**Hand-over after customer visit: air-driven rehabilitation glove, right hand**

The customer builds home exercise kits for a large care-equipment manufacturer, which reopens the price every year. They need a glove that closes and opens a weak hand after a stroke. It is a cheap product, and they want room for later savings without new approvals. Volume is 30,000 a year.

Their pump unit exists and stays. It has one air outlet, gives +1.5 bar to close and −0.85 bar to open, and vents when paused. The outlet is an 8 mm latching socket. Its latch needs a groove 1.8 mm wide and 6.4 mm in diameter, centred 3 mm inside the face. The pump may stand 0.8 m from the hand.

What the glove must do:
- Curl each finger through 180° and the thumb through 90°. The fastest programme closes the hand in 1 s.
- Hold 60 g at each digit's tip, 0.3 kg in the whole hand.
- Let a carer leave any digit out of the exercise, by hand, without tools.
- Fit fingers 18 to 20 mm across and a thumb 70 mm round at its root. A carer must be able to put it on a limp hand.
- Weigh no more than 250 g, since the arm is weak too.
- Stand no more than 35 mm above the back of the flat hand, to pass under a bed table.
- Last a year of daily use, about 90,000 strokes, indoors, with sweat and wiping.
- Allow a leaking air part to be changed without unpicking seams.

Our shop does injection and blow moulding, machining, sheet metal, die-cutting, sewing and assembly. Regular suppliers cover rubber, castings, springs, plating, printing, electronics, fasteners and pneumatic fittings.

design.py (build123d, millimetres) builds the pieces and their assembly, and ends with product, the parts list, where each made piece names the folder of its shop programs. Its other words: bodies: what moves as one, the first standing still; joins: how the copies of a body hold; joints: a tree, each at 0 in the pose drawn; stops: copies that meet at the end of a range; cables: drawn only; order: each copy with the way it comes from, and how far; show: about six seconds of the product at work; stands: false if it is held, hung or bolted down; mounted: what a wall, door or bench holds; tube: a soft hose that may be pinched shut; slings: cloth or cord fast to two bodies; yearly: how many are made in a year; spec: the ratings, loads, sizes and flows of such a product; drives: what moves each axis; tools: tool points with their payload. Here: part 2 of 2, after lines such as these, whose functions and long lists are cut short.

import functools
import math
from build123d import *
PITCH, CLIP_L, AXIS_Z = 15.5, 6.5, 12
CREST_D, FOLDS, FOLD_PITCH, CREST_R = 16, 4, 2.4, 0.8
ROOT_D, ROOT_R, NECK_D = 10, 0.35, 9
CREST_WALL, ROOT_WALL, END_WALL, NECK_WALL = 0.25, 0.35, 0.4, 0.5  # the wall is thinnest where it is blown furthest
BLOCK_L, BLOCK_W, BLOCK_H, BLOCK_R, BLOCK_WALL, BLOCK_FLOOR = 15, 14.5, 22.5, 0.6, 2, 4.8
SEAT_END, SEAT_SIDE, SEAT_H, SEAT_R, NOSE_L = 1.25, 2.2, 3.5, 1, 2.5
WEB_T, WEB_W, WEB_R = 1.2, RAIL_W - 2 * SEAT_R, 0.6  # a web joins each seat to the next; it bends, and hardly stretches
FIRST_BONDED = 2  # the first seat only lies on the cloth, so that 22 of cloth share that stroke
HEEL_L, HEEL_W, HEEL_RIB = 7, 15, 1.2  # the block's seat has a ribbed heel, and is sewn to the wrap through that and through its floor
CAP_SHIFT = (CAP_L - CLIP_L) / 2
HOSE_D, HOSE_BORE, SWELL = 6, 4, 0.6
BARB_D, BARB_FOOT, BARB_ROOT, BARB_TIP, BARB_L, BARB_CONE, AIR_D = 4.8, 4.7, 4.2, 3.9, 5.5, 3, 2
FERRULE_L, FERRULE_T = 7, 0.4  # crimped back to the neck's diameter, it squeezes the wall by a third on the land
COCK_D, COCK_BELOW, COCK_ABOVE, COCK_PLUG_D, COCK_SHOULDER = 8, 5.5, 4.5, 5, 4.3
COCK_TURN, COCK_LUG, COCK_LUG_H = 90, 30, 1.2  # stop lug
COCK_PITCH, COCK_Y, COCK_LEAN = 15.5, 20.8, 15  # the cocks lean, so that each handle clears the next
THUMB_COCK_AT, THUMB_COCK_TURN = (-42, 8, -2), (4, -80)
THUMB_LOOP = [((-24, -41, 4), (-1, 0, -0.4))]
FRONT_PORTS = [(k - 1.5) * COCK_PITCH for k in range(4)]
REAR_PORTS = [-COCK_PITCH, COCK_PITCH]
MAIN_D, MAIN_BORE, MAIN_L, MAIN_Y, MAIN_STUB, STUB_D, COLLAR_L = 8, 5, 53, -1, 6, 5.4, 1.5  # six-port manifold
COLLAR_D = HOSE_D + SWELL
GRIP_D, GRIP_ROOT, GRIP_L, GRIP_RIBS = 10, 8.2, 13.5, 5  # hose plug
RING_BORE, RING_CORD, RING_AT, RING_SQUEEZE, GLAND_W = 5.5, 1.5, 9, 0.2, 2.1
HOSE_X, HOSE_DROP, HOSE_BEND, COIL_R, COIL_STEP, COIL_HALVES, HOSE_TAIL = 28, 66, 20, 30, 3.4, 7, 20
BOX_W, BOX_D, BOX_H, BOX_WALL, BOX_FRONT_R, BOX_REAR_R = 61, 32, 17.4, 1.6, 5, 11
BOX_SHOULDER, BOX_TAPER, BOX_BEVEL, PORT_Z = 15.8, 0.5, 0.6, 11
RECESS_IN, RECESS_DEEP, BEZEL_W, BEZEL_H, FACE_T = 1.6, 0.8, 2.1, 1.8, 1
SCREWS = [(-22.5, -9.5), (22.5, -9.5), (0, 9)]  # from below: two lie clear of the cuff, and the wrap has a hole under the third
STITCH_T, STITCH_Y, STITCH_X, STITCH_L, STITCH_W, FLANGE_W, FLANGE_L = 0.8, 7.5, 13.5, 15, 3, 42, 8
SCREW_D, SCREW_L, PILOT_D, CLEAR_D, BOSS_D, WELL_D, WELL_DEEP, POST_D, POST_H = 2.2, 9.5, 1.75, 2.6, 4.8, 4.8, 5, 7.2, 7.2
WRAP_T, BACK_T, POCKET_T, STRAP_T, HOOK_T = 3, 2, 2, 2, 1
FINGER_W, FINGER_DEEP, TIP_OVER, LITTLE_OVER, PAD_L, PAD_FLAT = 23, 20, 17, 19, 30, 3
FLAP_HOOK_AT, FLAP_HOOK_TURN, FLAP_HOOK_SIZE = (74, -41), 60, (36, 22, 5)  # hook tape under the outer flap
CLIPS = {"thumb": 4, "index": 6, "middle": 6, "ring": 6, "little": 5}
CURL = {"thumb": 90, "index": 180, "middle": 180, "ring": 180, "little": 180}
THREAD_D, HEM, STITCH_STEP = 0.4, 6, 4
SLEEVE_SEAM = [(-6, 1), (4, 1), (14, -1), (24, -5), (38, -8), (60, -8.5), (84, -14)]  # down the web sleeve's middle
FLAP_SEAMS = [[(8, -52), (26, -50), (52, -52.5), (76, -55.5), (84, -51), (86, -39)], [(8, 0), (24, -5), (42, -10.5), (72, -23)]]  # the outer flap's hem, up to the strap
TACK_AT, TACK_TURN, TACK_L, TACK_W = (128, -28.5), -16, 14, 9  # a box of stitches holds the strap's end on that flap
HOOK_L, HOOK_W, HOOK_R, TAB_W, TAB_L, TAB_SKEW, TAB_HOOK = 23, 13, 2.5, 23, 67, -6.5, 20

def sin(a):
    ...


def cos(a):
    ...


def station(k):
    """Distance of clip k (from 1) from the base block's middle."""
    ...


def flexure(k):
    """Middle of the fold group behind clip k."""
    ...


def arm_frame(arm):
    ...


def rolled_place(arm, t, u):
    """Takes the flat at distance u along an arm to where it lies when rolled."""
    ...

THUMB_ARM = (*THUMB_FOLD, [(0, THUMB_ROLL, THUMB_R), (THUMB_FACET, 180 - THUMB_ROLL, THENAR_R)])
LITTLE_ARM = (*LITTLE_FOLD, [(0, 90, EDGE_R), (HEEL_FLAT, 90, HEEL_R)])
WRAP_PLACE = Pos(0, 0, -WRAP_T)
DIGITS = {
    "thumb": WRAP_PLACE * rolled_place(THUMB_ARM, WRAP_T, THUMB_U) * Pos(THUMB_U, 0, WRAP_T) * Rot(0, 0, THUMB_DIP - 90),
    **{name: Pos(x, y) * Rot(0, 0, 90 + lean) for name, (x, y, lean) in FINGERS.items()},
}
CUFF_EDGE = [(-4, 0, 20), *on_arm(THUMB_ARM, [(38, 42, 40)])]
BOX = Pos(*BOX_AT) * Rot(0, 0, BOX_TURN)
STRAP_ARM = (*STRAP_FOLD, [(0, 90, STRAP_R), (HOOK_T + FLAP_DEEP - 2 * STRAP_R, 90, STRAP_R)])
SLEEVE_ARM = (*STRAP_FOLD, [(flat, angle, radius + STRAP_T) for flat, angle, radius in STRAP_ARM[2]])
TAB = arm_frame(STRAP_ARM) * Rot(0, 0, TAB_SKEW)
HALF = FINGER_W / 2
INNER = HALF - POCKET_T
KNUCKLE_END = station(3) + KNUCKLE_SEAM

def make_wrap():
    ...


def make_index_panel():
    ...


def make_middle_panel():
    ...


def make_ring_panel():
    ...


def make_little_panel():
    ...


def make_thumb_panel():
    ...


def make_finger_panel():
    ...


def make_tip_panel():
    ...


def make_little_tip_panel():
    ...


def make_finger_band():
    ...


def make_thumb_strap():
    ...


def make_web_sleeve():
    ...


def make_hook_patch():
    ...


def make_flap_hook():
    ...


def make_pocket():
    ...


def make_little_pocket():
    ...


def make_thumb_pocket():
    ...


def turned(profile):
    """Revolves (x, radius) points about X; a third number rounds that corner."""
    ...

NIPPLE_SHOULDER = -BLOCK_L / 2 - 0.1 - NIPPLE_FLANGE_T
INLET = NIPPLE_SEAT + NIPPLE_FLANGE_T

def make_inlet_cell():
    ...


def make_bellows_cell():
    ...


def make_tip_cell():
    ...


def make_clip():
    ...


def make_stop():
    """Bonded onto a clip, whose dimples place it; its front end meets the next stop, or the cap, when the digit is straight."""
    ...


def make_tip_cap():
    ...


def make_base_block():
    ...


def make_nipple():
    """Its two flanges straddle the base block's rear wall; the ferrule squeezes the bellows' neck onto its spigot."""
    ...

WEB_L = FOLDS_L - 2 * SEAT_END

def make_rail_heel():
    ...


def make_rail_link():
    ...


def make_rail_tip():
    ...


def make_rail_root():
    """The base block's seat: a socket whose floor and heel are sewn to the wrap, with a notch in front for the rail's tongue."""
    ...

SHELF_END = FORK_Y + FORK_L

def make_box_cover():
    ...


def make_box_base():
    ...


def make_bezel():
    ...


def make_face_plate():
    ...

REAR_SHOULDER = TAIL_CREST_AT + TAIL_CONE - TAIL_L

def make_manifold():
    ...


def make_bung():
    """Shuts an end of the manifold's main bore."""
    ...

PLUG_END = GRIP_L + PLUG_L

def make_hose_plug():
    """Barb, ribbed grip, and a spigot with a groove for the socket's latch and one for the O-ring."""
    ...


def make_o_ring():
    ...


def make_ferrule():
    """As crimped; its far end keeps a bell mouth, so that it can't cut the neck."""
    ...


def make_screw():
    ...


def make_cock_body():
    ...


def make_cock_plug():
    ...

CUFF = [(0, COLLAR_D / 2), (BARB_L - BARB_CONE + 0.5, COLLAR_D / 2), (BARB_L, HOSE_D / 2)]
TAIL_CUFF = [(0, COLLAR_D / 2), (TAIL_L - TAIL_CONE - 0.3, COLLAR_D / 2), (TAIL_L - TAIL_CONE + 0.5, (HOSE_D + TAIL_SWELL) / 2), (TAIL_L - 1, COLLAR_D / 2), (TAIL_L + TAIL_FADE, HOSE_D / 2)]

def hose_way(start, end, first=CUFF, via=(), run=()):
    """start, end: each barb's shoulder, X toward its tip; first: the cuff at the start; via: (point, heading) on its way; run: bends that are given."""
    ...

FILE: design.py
def hose(start, end, first=CUFF, via=(), run=()):
    """A hose between two barbs."""
    cuffs = [place * turned([(0, HOSE_BORE / 2), *cuff, (cuff[-1][0], HOSE_BORE / 2)]) for place, cuff in ((start, first), (end, CUFF))]
    arcs = hose_way(start, end, first, via, run)
    with BuildPart() as part:
        for arc in arcs:
            with BuildSketch(Plane(arc @ 0, z_dir=arc % 0)):
                Circle(HOSE_D / 2)
                Circle(HOSE_BORE / 2, mode=Mode.SUBTRACT)
            sweep(path=arc)
        add(cuffs)
    return part.part


# Places in hand coordinates
MANIFOLD = BOX * Pos(0, MAIN_Y, PORT_Z)
COCKS = {"thumb": Pos(*THUMB_COCK_AT) * Rot(0, 0, 90 + THUMB_COCK_TURN[0]) * Rot(THUMB_COCK_TURN[1], 0, 0),
         **{name: BOX * Pos(x, COCK_Y, PORT_Z) * Rot(0, 0, 90) * Rot(COCK_LEAN, 0, 0) for name, x in zip(list(CLIPS)[1:], FRONT_PORTS)}}
THUMB_PORT, SUPPLY_PORT = (MANIFOLD * Pos(x, -REAR_SHOULDER) * Rot(0, 0, -90) for x in REAR_PORTS)
COIL_Y = -HOSE_DROP - HOSE_BEND
FLOOR_Y = COIL_Y - HOSE_D / 2
COIL_RADII = [COIL_R + k * COIL_STEP for k in range(COIL_HALVES)]
COIL_XS = [HOSE_X - sum(2 * r * (-1) ** k for k, r in enumerate(COIL_RADII[:n])) for n in range(COIL_HALVES + 1)]
COIL_Z = PORT_Z - HOSE_BEND
PLUG = Pos(COIL_XS[-1], FLOOR_Y + GRIP_D / 2, COIL_Z + HOSE_TAIL + BARB_L) * Rot(0, -90, 0)
HAND = Plane(origin=(0, 0, -FLOOR_Y), x_dir=(1, 0, 0), z_dir=(0, -1, 0)).location


def branch(name):
    return hose(COCKS[name] * Pos(COCK_SHOULDER, 0), DIGITS[name] * Pos(NIPPLE_SHOULDER, 0, AXIS_Z) * Rot(0, 0, 180))


def make_thumb_tube():
    return branch("thumb")


def make_index_tube():
    return branch("index")


def make_middle_tube():
    return branch("middle")


def make_ring_tube():
    return branch("ring")


def make_little_tube():
    return branch("little")


def make_thumb_loop():
    return hose(THUMB_PORT, COCKS["thumb"] * Pos(-COCK_SHOULDER, 0) * Rot(0, 0, 180), TAIL_CUFF, THUMB_LOOP)


def make_supply_hose():
    run = [Edge.make_tangent_arc((HOSE_X, -HOSE_DROP, PORT_Z), (0, -1, 0), (HOSE_X, COIL_Y, COIL_Z))]
    for x in COIL_XS[1:]:
        run.append(Edge.make_tangent_arc(run[-1] @ 1, run[-1] % 1, (x, COIL_Y, COIL_Z)))
    return hose(SUPPLY_PORT, PLUG * Rot(0, 0, 180), TAIL_CUFF, run=run)


LINK_L = COCK_Y - COCK_SHOULDER - MAIN_Y - MAIN_STUB


def make_link_tube():
    inside, outside = HOSE_BORE / 2, COLLAR_D / 2
    return turned([(0, inside), (0, outside), (LINK_L, outside), (LINK_L, inside)])


# ---------------------------------------------------------------- the product

CLIP_PLACES = [(name, k) for name, n in CLIPS.items() for k in range(1, n + 1)]
MIDDLE_PLACES = [(name, k) for name, k in CLIP_PLACES if k > 1]
NAMES = list(CLIPS)
TIP_CLIP = {name: 3 if name == "thumb" else 5 for name in NAMES}  # where the tip panel and the pocket begin
TIP_FROM = {name: station(k) for name, k in TIP_CLIP.items()}


def at(name, x=0, z=0):
    return HAND * DIGITS[name] * Pos(x, 0, z)


def under(name, x):
    """Pad side up, below a digit's back."""
    return at(name, x) * Rot(180, 0, 0)


if __name__ == "__main__":
    link, cell, clip, stop, block, nipple = make_rail_link(), make_bellows_cell(), make_clip(), make_stop(), make_base_block(), make_nipple()
    rail_root, rail_heel, rail_tip, inlet_cell, tip_cell, cap = make_rail_root(), make_rail_heel(), make_rail_tip(), make_inlet_cell(), make_tip_cell(), make_tip_cap()
    finger_panel, tip_panel, band, finger_pocket, ferrule = make_finger_panel(), make_tip_panel(), make_finger_band(), make_pocket(), make_ferrule()
    cock_body, cock_plug, link_tube, bung, screw = make_cock_body(), make_cock_plug(), make_link_tube(), make_bung(), make_screw()
    flap = WRAP_PLACE * rolled_place(LITTLE_ARM, WRAP_T, FLAP_HOOK_AT[0])
    assembly = Compound(children=[
        HAND * WRAP_PLACE * make_wrap(),  # Wrap-1
        at("thumb", 0, -BACK_T) * make_thumb_panel(),  # Thumb panel-1
        HAND * Pos(0, 0, -BACK_T) * make_index_panel(),  # Index panel-1
        HAND * Pos(0, 0, -BACK_T) * make_middle_panel(),  # Middle panel-1
        HAND * Pos(0, 0, -BACK_T) * make_ring_panel(),  # Ring panel-1
        HAND * Pos(0, 0, -BACK_T) * make_little_panel(),  # Little panel-1
        *[at(name, KNUCKLE_END, -BACK_T) * finger_panel for name in NAMES[1:]],  # Finger panel
        *[at(name, TIP_FROM[name], -BACK_T) * tip_panel for name in NAMES[:4]],  # Tip panel
        at("little", TIP_FROM["little"], -BACK_T) * make_little_tip_panel(),  # Little tip panel-1
        *[at(name, TIP_FROM[name]) * Plane((0, POCKET_T - HALF, 0), x_dir=(0, 0, -1), z_dir=(0, -1, 0)).location * band for name in NAMES[1:]],  # Finger band
        *[under(name, TIP_FROM[name]) * finger_pocket for name in NAMES[1:4]],  # Pocket
        under("thumb", TIP_FROM["thumb"]) * make_thumb_pocket(),  # Thumb pocket-1
        under("little", TIP_FROM["little"]) * make_little_pocket(),  # Little pocket-1
        HAND * Pos(0, 0, HOOK_T) * make_thumb_strap(),  # Thumb strap-1
        HAND * Pos(0, 0, HOOK_T + STRAP_T) * make_web_sleeve(),  # Web sleeve-1
        HAND * TAB * Pos(TAB_HOOK - TAB_L, 0) * make_hook_patch(),  # Hook patch-1
        HAND * flap * Pos(*FLAP_HOOK_AT, -HOOK_T) * Rot(0, 0, FLAP_HOOK_TURN) * make_flap_hook(),  # Flap hook-1
        *[at(name) * rail_root for name in NAMES],  # Rail root
        *[at(name, flexure(1)) * rail_heel for name in NAMES],  # Rail heel
        *[at(name, flexure(k)) * link for name, k in MIDDLE_PLACES],  # Rail link
        *[at(name, flexure(n + 1)) * rail_tip for name, n in CLIPS.items()],  # Rail tip
        *[at(name, station(k)) * clip for name, k in CLIP_PLACES],  # Clip
        *[at(name, station(k)) * stop for name, k in CLIP_PLACES],  # Stop
        *[at(name, station(n + 1) + CAP_SHIFT) * cap for name, n in CLIPS.items()],  # Tip cap
        *[at(name) * block for name in NAMES],  # Base block
        *[at(name, flexure(1), AXIS_Z) * inlet_cell for name in NAMES],  # Inlet cell
        *[at(name, flexure(k), AXIS_Z) * cell for name, k in MIDDLE_PLACES],  # Bellows cell
        *[at(name, flexure(n + 1), AXIS_Z) * tip_cell for name, n in CLIPS.items()],  # Tip cell
        *[at(name, 0, AXIS_Z) * nipple for name in NAMES],  # Nipple
        *[at(name, INLET, AXIS_Z) * ferrule for name in NAMES],  # Ferrule
        HAND * BOX * make_box_base(),  # Box base-1
        HAND * BOX * make_box_cover(),  # Box cover-1
        HAND * BOX * Pos(0, 0, BOX_H - RECESS_DEEP) * make_bezel(),  # Bezel-1
        HAND * BOX * Pos(0, 0, BOX_H - RECESS_DEEP) * make_face_plate(),  # Face plate-1
        *[HAND * BOX * Pos(x, y, WELL_DEEP) * Rot(180, 0, 0) * screw for x, y in SCREWS],  # Screw
        HAND * MANIFOLD * make_manifold(),  # Manifold-1
        *[HAND * MANIFOLD * Rot(0, 0, turn) * Pos(MAIN_L / 2, 0) * bung for turn in (0, 180)],  # Bung
        *[HAND * MANIFOLD * Pos(x, MAIN_STUB) * Rot(0, 0, 90) * link_tube for x in FRONT_PORTS],  # Link tube
        *[HAND * COCKS[name] * cock_body for name in NAMES],  # Cock body
        *[HAND * COCKS[name] * cock_plug for name in NAMES],  # Cock plug
        HAND * make_thumb_tube(),  # Thumb tube-1
        HAND * make_index_tube(),  # Index tube-1
        HAND * make_middle_tube(),  # Middle tube-1
        HAND * make_ring_tube(),  # Ring tube-1
        HAND * make_little_tube(),  # Little tube-1
        HAND * make_thumb_loop(),  # Thumb loop-1
        HAND * make_supply_hose(),  # Supply hose-1
        HAND * PLUG * make_hose_plug(),  # Hose plug-1
        HAND * PLUG * Pos(GRIP_L + RING_AT, 0) * Rot(0, 90, 0) * make_o_ring(),  # O-ring-1
    ])

BLUE, RAIL_BLUE, BLACK, HOSE_BLACK = "#2446b4 fabric", "#2a72d4 plastic", "#1b1b1d plastic", "#1b1b1d rubber"
THREAD, BLACK_THREAD = "#182f86 fabric", "#2a282c fabric"
BAR, VACUUM = 1.5, 0.85  # the pump unit's limits
AREA = math.pi / 4 * ((CREST_D + ROOT_D) / 2 - CREST_WALL) ** 2  # the folds' mean area
LEVER = AXIS_Z - WEB_T / 2  # from the bellows' axis to the rail's webs
THRUST, PULL = (bar / 10 * AREA for bar in (BAR, VACUUM))  # N, when straight
FOLD_RATE, FOLD_HARDENING = 2, 0.05  # N mm a degree, and a degree squared, that a fold group takes of the torque as it curls
RAIL_E = 60  # MPa
WEB_RATE = math.radians(RAIL_E * WEB_W * WEB_T ** 3 / 12 / (WEB_L - WEB_R))  # N mm a degree
# At 180 degrees the back of a long finger is 33 longer. Its pocket is cut 15 longer than the finger, the tongue gives 6 and the rail 2,
# and the last 10 come from the pocket's knit and from the wrap, which rides forward with the skin. The thinner little finger needs 27; its pocket is cut 12 longer.
# On a finger that stays straight the pocket moves by the 8 of tongue and rail, and no further.


def torque(curl):
    """N m at a flexure that is curled so far."""
    return (THRUST * LEVER - (FOLD_RATE + WEB_RATE + FOLD_HARDENING * curl) * curl) / 1000


def made(material, finish, *names, **more):
    return {name: {"folder": name.lower().replace(" ", "_"), "material": material, "finish": finish, **more} for name in names}


def world(place, x=0, y=0, z=0):
    return [round(v, 3) for v in (HAND * place * Pos(x, y, z)).position]


def way(place, x, y, z):
    return [round(b - a, 3) for a, b in zip(world(place), world(place, x, y, z))]


def one(piece, name):
    """The digit's copy of a piece that all five have."""
    return f"{piece}-{NAMES.index(name) + 1}"


def nth(first, middle, last, places, name, k):
    """The copy at the digit's clip k, or at one of its ends."""
    return f"{middle}-{places.index((name, k)) + 1}" if (name, k) in places else one(last if k > CLIPS[name] else first, name)


clip_of = functools.partial(nth, "Base block", "Clip", "Tip cap", CLIP_PLACES)
stop_of = functools.partial(nth, "Base block", "Stop", "Tip cap", CLIP_PLACES)
link_of = functools.partial(nth, "Rail heel", "Rail link", "Rail tip", MIDDLE_PLACES)
cell_of = functools.partial(nth, "Inlet cell", "Bellows cell", "Tip cell", MIDDLE_PLACES)


def body_of(name, k):
    """The first clip stands on the back of the hand; each further one is a link of its own."""
    return "hand" if k == 1 else f"{name} {k - 1}"


def panels(name):
    """The cloth of a digit: (copy, first clip, last clip) of its back, and of its palm side."""
    k, first, tip = NAMES.index(name), TIP_CLIP[name], CLIPS[name] + 1
    tip_panel = "Little tip panel-1" if name == "little" else one("Tip panel", name)
    tip_pocket = f"{name.title()} pocket-1" if name in ("thumb", "little") else f"Pocket-{k}"
    middle, band = ([(f"{piece}-{k}", 3, first)] * bool(k) for piece in ("Finger panel", "Finger band"))
    return [(f"{name.title()} panel-1", 1, 3), *middle, (tip_panel, first, tip)], [*band, (tip_pocket, first, tip)]


def in_a_row(copies, ahead):
    """The lengths of a bellows or a rail come from the mould as one; they are listed in a row."""
    return [{"put": copies[:1]}, *({"put": [copy], "from": ahead, "travel": 15} for copy in copies[1:])]


# A digit bends at its rail's webs; the folds above each web lie between two clips, and lengthen under pressure.
bodies, joins, joints, stops, slings, drives, order = {"hand": ["Wrap-1"]}, [], [], [], [], [], [{"put": ["Wrap-1"]}]
OUT, IN = way(Pos(), 0, 0, 1), way(Pos(), 0, 0, -1)
for name, count in CLIPS.items():
    digit, (back, palm), every, curl = DIGITS[name], panels(name), range(1, count + 2), CURL[name] / count
    for k in every[1:]:
        joint = body_of(name, k)
        bodies[joint] = [clip_of(name, k), link_of(name, k)] + [cell_of(name, k + 1), stop_of(name, k)] * (k <= count)
        joints.append({"name": joint, "type": "hinge", "on": body_of(name, k - 1), "moves": joint, "at": world(digit, flexure(k), 0, WEB_T / 2),
                       "axis": way(digit, 0, 1, 0), "range": [0, curl], "flexes": link_of(name, k)})
        stops.append({"joint": joint, "at": 0, "between": [stop_of(name, k - 1), stop_of(name, k)]})
        # A digit is one air chamber with one cock: its flexures share that pressure, and can't be driven apart
        drives.append({"joint": joint, "by": [cell_of(name, k), link_of(name, k)], "rated": round(min(PULL * LEVER / 1000, torque(curl)), 2), "peak": round(torque(0), 2), "speed": curl})
        slings.append([cell_of(name, k), body_of(name, k - 1), joint])
    for copy, first, last in back + palm:
        bodies[body_of(name, first + 1)].append(copy)
        slings.append([copy, body_of(name, first), body_of(name, last)])
    # Polyurethane adhesive under each further seat bonds it, with the flange that it traps, to the cloth's knitted face; the webs stay free
    joins += [[copy, link_of(name, k), "glue"] for copy, first, last in back for k in range(max(first, FIRST_BONDED), last + 1)]
    joins += [[clip_of(name, k), link_of(name, k), "glue"] for k in every]
    joins += [[stop_of(name, k), clip_of(name, k), "glue"] for k in every[:-1]]
    joins += [[one("Rail root", name), "Wrap-1", "sew"], [one("Base block", name), one("Rail root", name), "snap"]]  # the block is also bonded into its socket
    # Panels, bands and pockets are also zigzag-stitched to those that they meet end to end and side by side
    joins += [["Wrap-1", back[0][0], "sew"]] + [[a[0], b[0], "sew"] for a, b in zip(back[1:], palm)]
    joins += [[cell_of(name, k + 1), clip_of(name, k), "snap"] for k in range(count + 1)] + [[cell_of(name, k), clip_of(name, k), "snap"] for k in (1, count + 1)]
    joins += [[one("Nipple", name), one("Base block", name), "snap"], *([one(piece, name), one("Inlet cell", name), "crimp"] for piece in ("Nipple", "Ferrule"))]
    bodies[f"{name} cock"] = [one("Cock plug", name)]
    joints.append({"name": f"{name} cock", "type": "hinge", "on": "hand", "moves": f"{name} cock", "at": world(COCKS[name]), "axis": way(COCKS[name], 0, 0, -1), "range": [0, COCK_TURN],
                   "holds_by": [one("Cock plug", name), one("Cock body", name)]})
    stops += [{"joint": f"{name} cock", "at": end, "between": [one("Cock plug", name), one("Cock body", name)]} for end in (0, COCK_TURN)]

# All sewing comes first, then the actuators, then the air line. A leaking bellows is pulled sideways out of its clips, and a new one pressed in.
for name in NAMES:
    back, palm = panels(name)
    order += [{"put": [copy], "from": way(DIGITS[name], 1, 0, 0), "travel": 60} for copy, _, _ in back]
    order += [{"put": [copy], "from": way(DIGITS[name], 1, 0, -1), "travel": 30} for copy, _, _ in palm]
order += [{"put": ["Flap hook-1"], "from": way(Pos(), 0, 1, 0), "travel": 60}, {"put": ["Box base-1"], "from": OUT, "travel": 10}]
order += [{"put": [one("Rail root", name)], "from": way(DIGITS[name], 0, 0, 1), "travel": 10} for name in NAMES]
for name, count in CLIPS.items():
    ahead, behind, right, up, down = (way(DIGITS[name], *axis) for axis in ((1, 0, 0), (-1, 0, 0), (0, -1, 0), (0, 0, 1), (0, 0, -1)))
    order += [
        {"group": f"{name} bellows", "steps": [*in_a_row([cell_of(name, k) for k in range(1, count + 2)], ahead),
                                               *({"put": [one(piece, name)], "from": behind, "travel": 15} for piece in ("Ferrule", "Nipple"))]},
        {"group": f"{name} actuator", "steps": [*in_a_row([link_of(name, k) for k in range(1, count + 2)], ahead),
                                                {"put": [clip_of(name, k) for k in range(1, count + 2)], "from": down, "travel": 25},
                                                {"put": [one("Base block", name)], "from": up, "travel": 10},
                                                *({"put": [stop_of(name, k)], "from": up, "travel": 10} for k in range(1, count + 1)),
                                                {"put": [f"@{name} bellows"], "from": right, "travel": 18}]},
        {"put": [f"@{name} actuator"], "from": up, "travel": 30}]
LINK_TUBES, BOX_SCREWS = [f"Link tube-{k}" for k in range(1, len(FRONT_PORTS) + 1)], [f"Screw-{k}" for k in range(1, len(SCREWS) + 1)]
REAR_HOSES = ["Thumb loop-1", "Supply hose-1"]
order += [
    {"group": "air bar", "steps": [{"put": ["Manifold-1"]}, {"put": ["Bung-1"], "from": way(BOX, 1, 0, 0), "travel": 5}, {"put": ["Bung-2"], "from": way(BOX, -1, 0, 0), "travel": 5},
                                   {"put": LINK_TUBES, "from": way(BOX, 0, 1, 0), "travel": 10},
                                   *({"put": [copy], "from": way(BOX, 0, -1, 0), "travel": 12} for copy in REAR_HOSES)]},
    {"group": "lid", "steps": [{"put": ["Box cover-1"]}, {"put": ["Bezel-1"], "from": OUT, "travel": 5}, {"put": ["Face plate-1"], "from": OUT, "travel": 5}]},
    {"put": ["@air bar"], "from": OUT, "travel": 30}, {"put": ["@lid"], "from": OUT, "travel": 30},
    {"put": BOX_SCREWS, "from": IN, "travel": 15},
    *({"put": [one("Cock body", name), one("Cock plug", name)], "from": way(COCKS[name], 1, 0, 0), "travel": 8} for name in NAMES),
    # Each tube is pushed onto its cock; the cloth is then puckered to draw the block back, and the nipple goes into the tube's other end
    *({"put": [f"{name.title()} tube-1"], "in_place": "threaded"} for name in NAMES),
    {"put": ["Hose plug-1"], "from": way(PLUG, 1, 0, 0), "travel": 10},
    {"put": ["O-ring-1"], "from": way(PLUG, 1, 0, 0), "travel": 6},
    # Strap, sleeve and hook patch are sewn flat, with the other cloth; the wearer winds them through the thumb's web
    {"put": ["Thumb strap-1"], "in_place": "wound"}, {"put": ["Web sleeve-1"], "in_place": "wound"}, {"put": ["Hook patch-1"], "from": way(TAB, -1, 0, 0), "travel": 30},
]
joins += [
    ["Hook patch-1", "Thumb strap-1", "sew"], ["Flap hook-1", "Wrap-1", "sew"],
    ["Thumb strap-1", "Wrap-1", "sew"], ["Web sleeve-1", "Thumb strap-1", "sew"], ["Box base-1", "Wrap-1", "sew"],
    ["Bezel-1", "Box cover-1", "glue"], ["Face plate-1", "Box cover-1", "glue"],  # double-sided tape
    ["Bung-1", "Manifold-1", "weld"], ["Bung-2", "Manifold-1", "weld"],
    # Every hose is stretched over a barb, which holds better than a plain press fit
    *[[f"{name.title()} tube-1", one(other, name), "press"] for name in NAMES for other in ("Nipple", "Cock body")],
    *[[tube, other, "press"] for tube, name in zip(LINK_TUBES, NAMES[1:]) for other in ("Manifold-1", one("Cock body", name))],
    ["Thumb loop-1", "Manifold-1", "press"], ["Thumb loop-1", "Cock body-1", "press"], ["Supply hose-1", "Manifold-1", "press"], ["Supply hose-1", "Hose plug-1", "press"],
    *[[copy, jaw, "clamp"] for copy in REAR_HOSES for jaw in ("Box cover-1", "Box base-1")],
]


def edge_seam(name):
    """Thread up one edge of a digit, round its tip and down the other."""
    digit, tip, side, start = DIGITS[name], CLIPS[name] + 1, INNER + THREAD_D / 2, min(TIP_FROM[name], KNUCKLE_END)
    up, down = ([[body_of(name, k), world(digit, max(start, station(k)), s * side, THREAD_D / 2), way(digit, s, 0, 0)] for k in range(3, tip)] for s in (1, -1))
    centre = station(tip) + (LITTLE_OVER if name == "little" else TIP_OVER) - HALF
    end = [[body_of(name, tip), world(digit, centre + side * sin(a), side * cos(a), THREAD_D / 2), way(digit, cos(a), -sin(a), 0)] for a in (0, 45, 90, 135, 180)]
    return up + end + down[::-1]


def cuff_seam():
    """The hem's thread, along the cuff's edge on the thumb's side."""
    start, end = ((arm_frame(THUMB_ARM).inverse() * Pos(x, y)).position for x, y, _ in CUFF_EDGE)
    along = (end - start).normalized()
    points = [start + along * run - Vector(0, HEM) for run in range(9, 40, 6)]
    faces = [WRAP_PLACE * rolled_place(THUMB_ARM, WRAP_T, p.X) * Pos(p.X, p.Y, WRAP_T + THREAD_D / 2) for p in points]
    return [["hand", world(face), way(face, *along)] for face in faces]


def rolled_seam(place, arm, t, points):
    """Thread on the outer face of rolled cloth, through points along and across its arm."""
    line = Spline(points)
    steps = round(line.length / STITCH_STEP)
    spots = [(line @ (k / steps), line % (k / steps)) for k in range(steps + 1)]
    faces = [(place * rolled_place(arm, t, p.X) * Pos(p.X, p.Y, t + THREAD_D / 2), along) for p, along in spots]
    return [["hand", world(face), way(face, *along)] for face, along in faces]


def heel_seam(name):
    """Thread across the heel of a base block's seat, between its ribs."""
    x, y = -(BLOCK_L + SEAT_END + HEEL_L) / 2, HEEL_W / 2 - 2 * HEEL_RIB
    return [["hand", world(DIGITS[name], x, side * y, STITCH_T + THREAD_D / 2), way(DIGITS[name], 0, 1, 0)] for side in (-1, 1)]


def flange_seam():
    """Thread across the sewing flange of the box's base."""
    return [["hand", world(BOX, side * (FLANGE_W - FLANGE_L) / 2, SHELF_END + FLANGE_L * 0.6, STITCH_T + THREAD_D / 2), way(BOX, 1, 0, 0)] for side in (-1, 1)]


def box_seam(face, length, width):
    """A box of stitches on a face."""
    u, v, r = length / 2 - THREAD_D, width / 2 - THREAD_D, HOOK_R
    half = [(r - u, -v, 1, 0), (u - r, -v, 1, 0), (u, r - v, 0, 1), (u, v - r, 0, 1)]
    loop = half + [tuple(-c for c in point) for point in half] + half[:1]
    return [["hand", world(face, x, y, THREAD_D / 2), way(face, dx, dy, 0)] for x, y, dx, dy in loop]


def strap_seams():
    """Thread round the hook patch on the thumb tab's face, round the strap's other end, and along its sleeve."""
    tab = TAB * Pos(TAB_HOOK - TAB_L, 0, HOOK_T + STRAP_T)
    end = Pos(0, 0, HOOK_T) * rolled_place(STRAP_ARM, STRAP_T, TACK_AT[0]) * Pos(*TACK_AT, STRAP_T) * Rot(0, 0, TACK_TURN)
    return [box_seam(tab, HOOK_L, HOOK_W), box_seam(end, TACK_L, TACK_W), rolled_seam(Pos(0, 0, HOOK_T + STRAP_T), SLEEVE_ARM, STRAP_T, SLEEVE_SEAM)]


def curled(angle, **held):
    """Joint values at one pressure: every flexure turns by the same angle, but for the digits that are held at less."""
    return {body_of(name, k): held.get(name, angle) for name in NAMES for k in range(2, CLIPS[name] + 2)}


MEET, FIST = 15, 27  # at MEET the thumb comes to rest on the index finger's flank, as in any fist, and the fingers go on

product = {
    "name": "Pneumatic hand rehabilitation glove",
    "yearly": 30000,
    "pieces": {
        # The cloth is neoprene foam with a knitted face, and the hook tape nylon
        **made("fabric", "#141216 fabric", "Wrap", "Hook patch", "Flap hook"),
        **made("fabric", BLUE, "Thumb panel", "Index panel", "Middle panel", "Ring panel", "Little panel", "Finger panel", "Tip panel", "Little tip panel"),
        **made("fabric", BLUE, "Finger band", "Pocket", "Little pocket", "Thumb pocket", "Thumb strap", "Web sleeve"),
        **made("TPU", RAIL_BLUE, "Rail heel", "Rail link", "Rail tip", flexible=True),  # 95 Shore A; only the webs bend
        **made("TPU", BLACK, "Rail root"),  # 95 Shore A
        **made("PP", BLACK, "Inlet cell", "Bellows cell", "Tip cell", flexible=True),
        **made("ABS", BLACK, "Clip", "Stop", "Tip cap", "Base block", "Box cover"),
        **made("PP", BLACK, "Box base"),
        **made("acetal (POM)", BLACK, "Hose plug", "Nipple"),
        **made("ABS", "chrome", "Bezel"),
        **made("PC", "#55555c plastic", "Face plate"),
        **made("PP", "#e4e2e0 plastic", "Manifold", "Bung"),
        "Screw": {"bought": f"TAPPING {SCREW_D}x{SCREW_L}"},
        "Ferrule": {"bought": f"crimp ferrule for {NECK_D} mm hose, {FERRULE_L} long", "material": "aluminium 1050-H14", "finish": "black paint"},
        "O-ring": {"bought": f"ORING {RING_BORE}x{RING_CORD}"},
        "Cock body": {"bought": "two-way air cock for 4 mm hose, 3 bar", "material": "PP", "finish": BLACK, "grams": 0.7},
        "Cock plug": {"bought": "two-way air cock for 4 mm hose, 3 bar", "material": "acetal (POM)", "finish": "white plastic", "grams": 1},
        **{name: {"bought": "polyurethane air hose 6 x 4, cut to length", "material": "TPU", "finish": HOSE_BLACK, "tube": HOSE_D}
           for name in ("Link tube", "Thumb tube", "Index tube", "Middle tube", "Ring tube", "Little tube", "Thumb loop", "Supply hose")},
    },
    "bodies": bodies, "joins": joins, "joints": joints, "stops": stops, "slings": slings, "drives": drives, "order": order,
    # No wire reaches the glove. Its one supply is air: the pump unit (USB, 5 V, 2 A) sends BAR to curl or VACUUM to open down the supply hose,
    # and the manifold shares it through a cock to each bellows. The pump unit's pause key vents the hose. The only cords are the seams' threads.
    "cables": [{"d": THREAD_D, "finish": finish, "through": seam}
               for finish, seams in ((THREAD, [*map(edge_seam, NAMES), *strap_seams()]),
                                     (BLACK_THREAD, [cuff_seam(), *(rolled_seam(WRAP_PLACE, LITTLE_ARM, WRAP_T, hem) for hem in FLAP_SEAMS), flange_seam(), *map(heel_seam, NAMES)]))
               for seam in seams],
    "tools": [{"on": one("Tip cap", name), "at": world(DIGITS[name], station(count + 1), 0, -FINGER_DEEP), "payload_kg": 0.06} for name, count in CLIPS.items()],
    "show": [{"move": curled(MEET), "seconds": 0.7}, {"move": curled(FIST, thumb=MEET), "seconds": 0.9}, {"move": curled(MEET), "seconds": 0.8}, {"move": curled(0), "seconds": 0.6},
             {"move": {"index cock": COCK_TURN}, "seconds": 0.4},  # a shut cock takes its finger out of the exercise
             {"move": curled(CURL["thumb"] / CLIPS["thumb"], index=0), "seconds": 1.4}, {"move": curled(0), "seconds": 1.2}, {"move": {"index cock": 0}, "seconds": 0.3}],
    "stands": False, "mounted": ["Wrap-1"],  # worn on the hand
    "spec": {"grams": 209,
             "loads": [{"in": copy, "bar": BAR} for copy in ("Manifold-1", "Nipple-1", "Inlet cell-1", "Bellows cell-2", "Tip cell-1")],
             "flows": [{"of": "air", "bar": BAR, "in": world(PLUG, PLUG_END - 1), "out": world(DIGITS[name], station(count + 1), 0, AXIS_Z),
                        "open": {f"{name} cock": 0}, "shut": {f"{name} cock": COCK_TURN}, "bore": 1.6} for name, count in CLIPS.items()]},
}
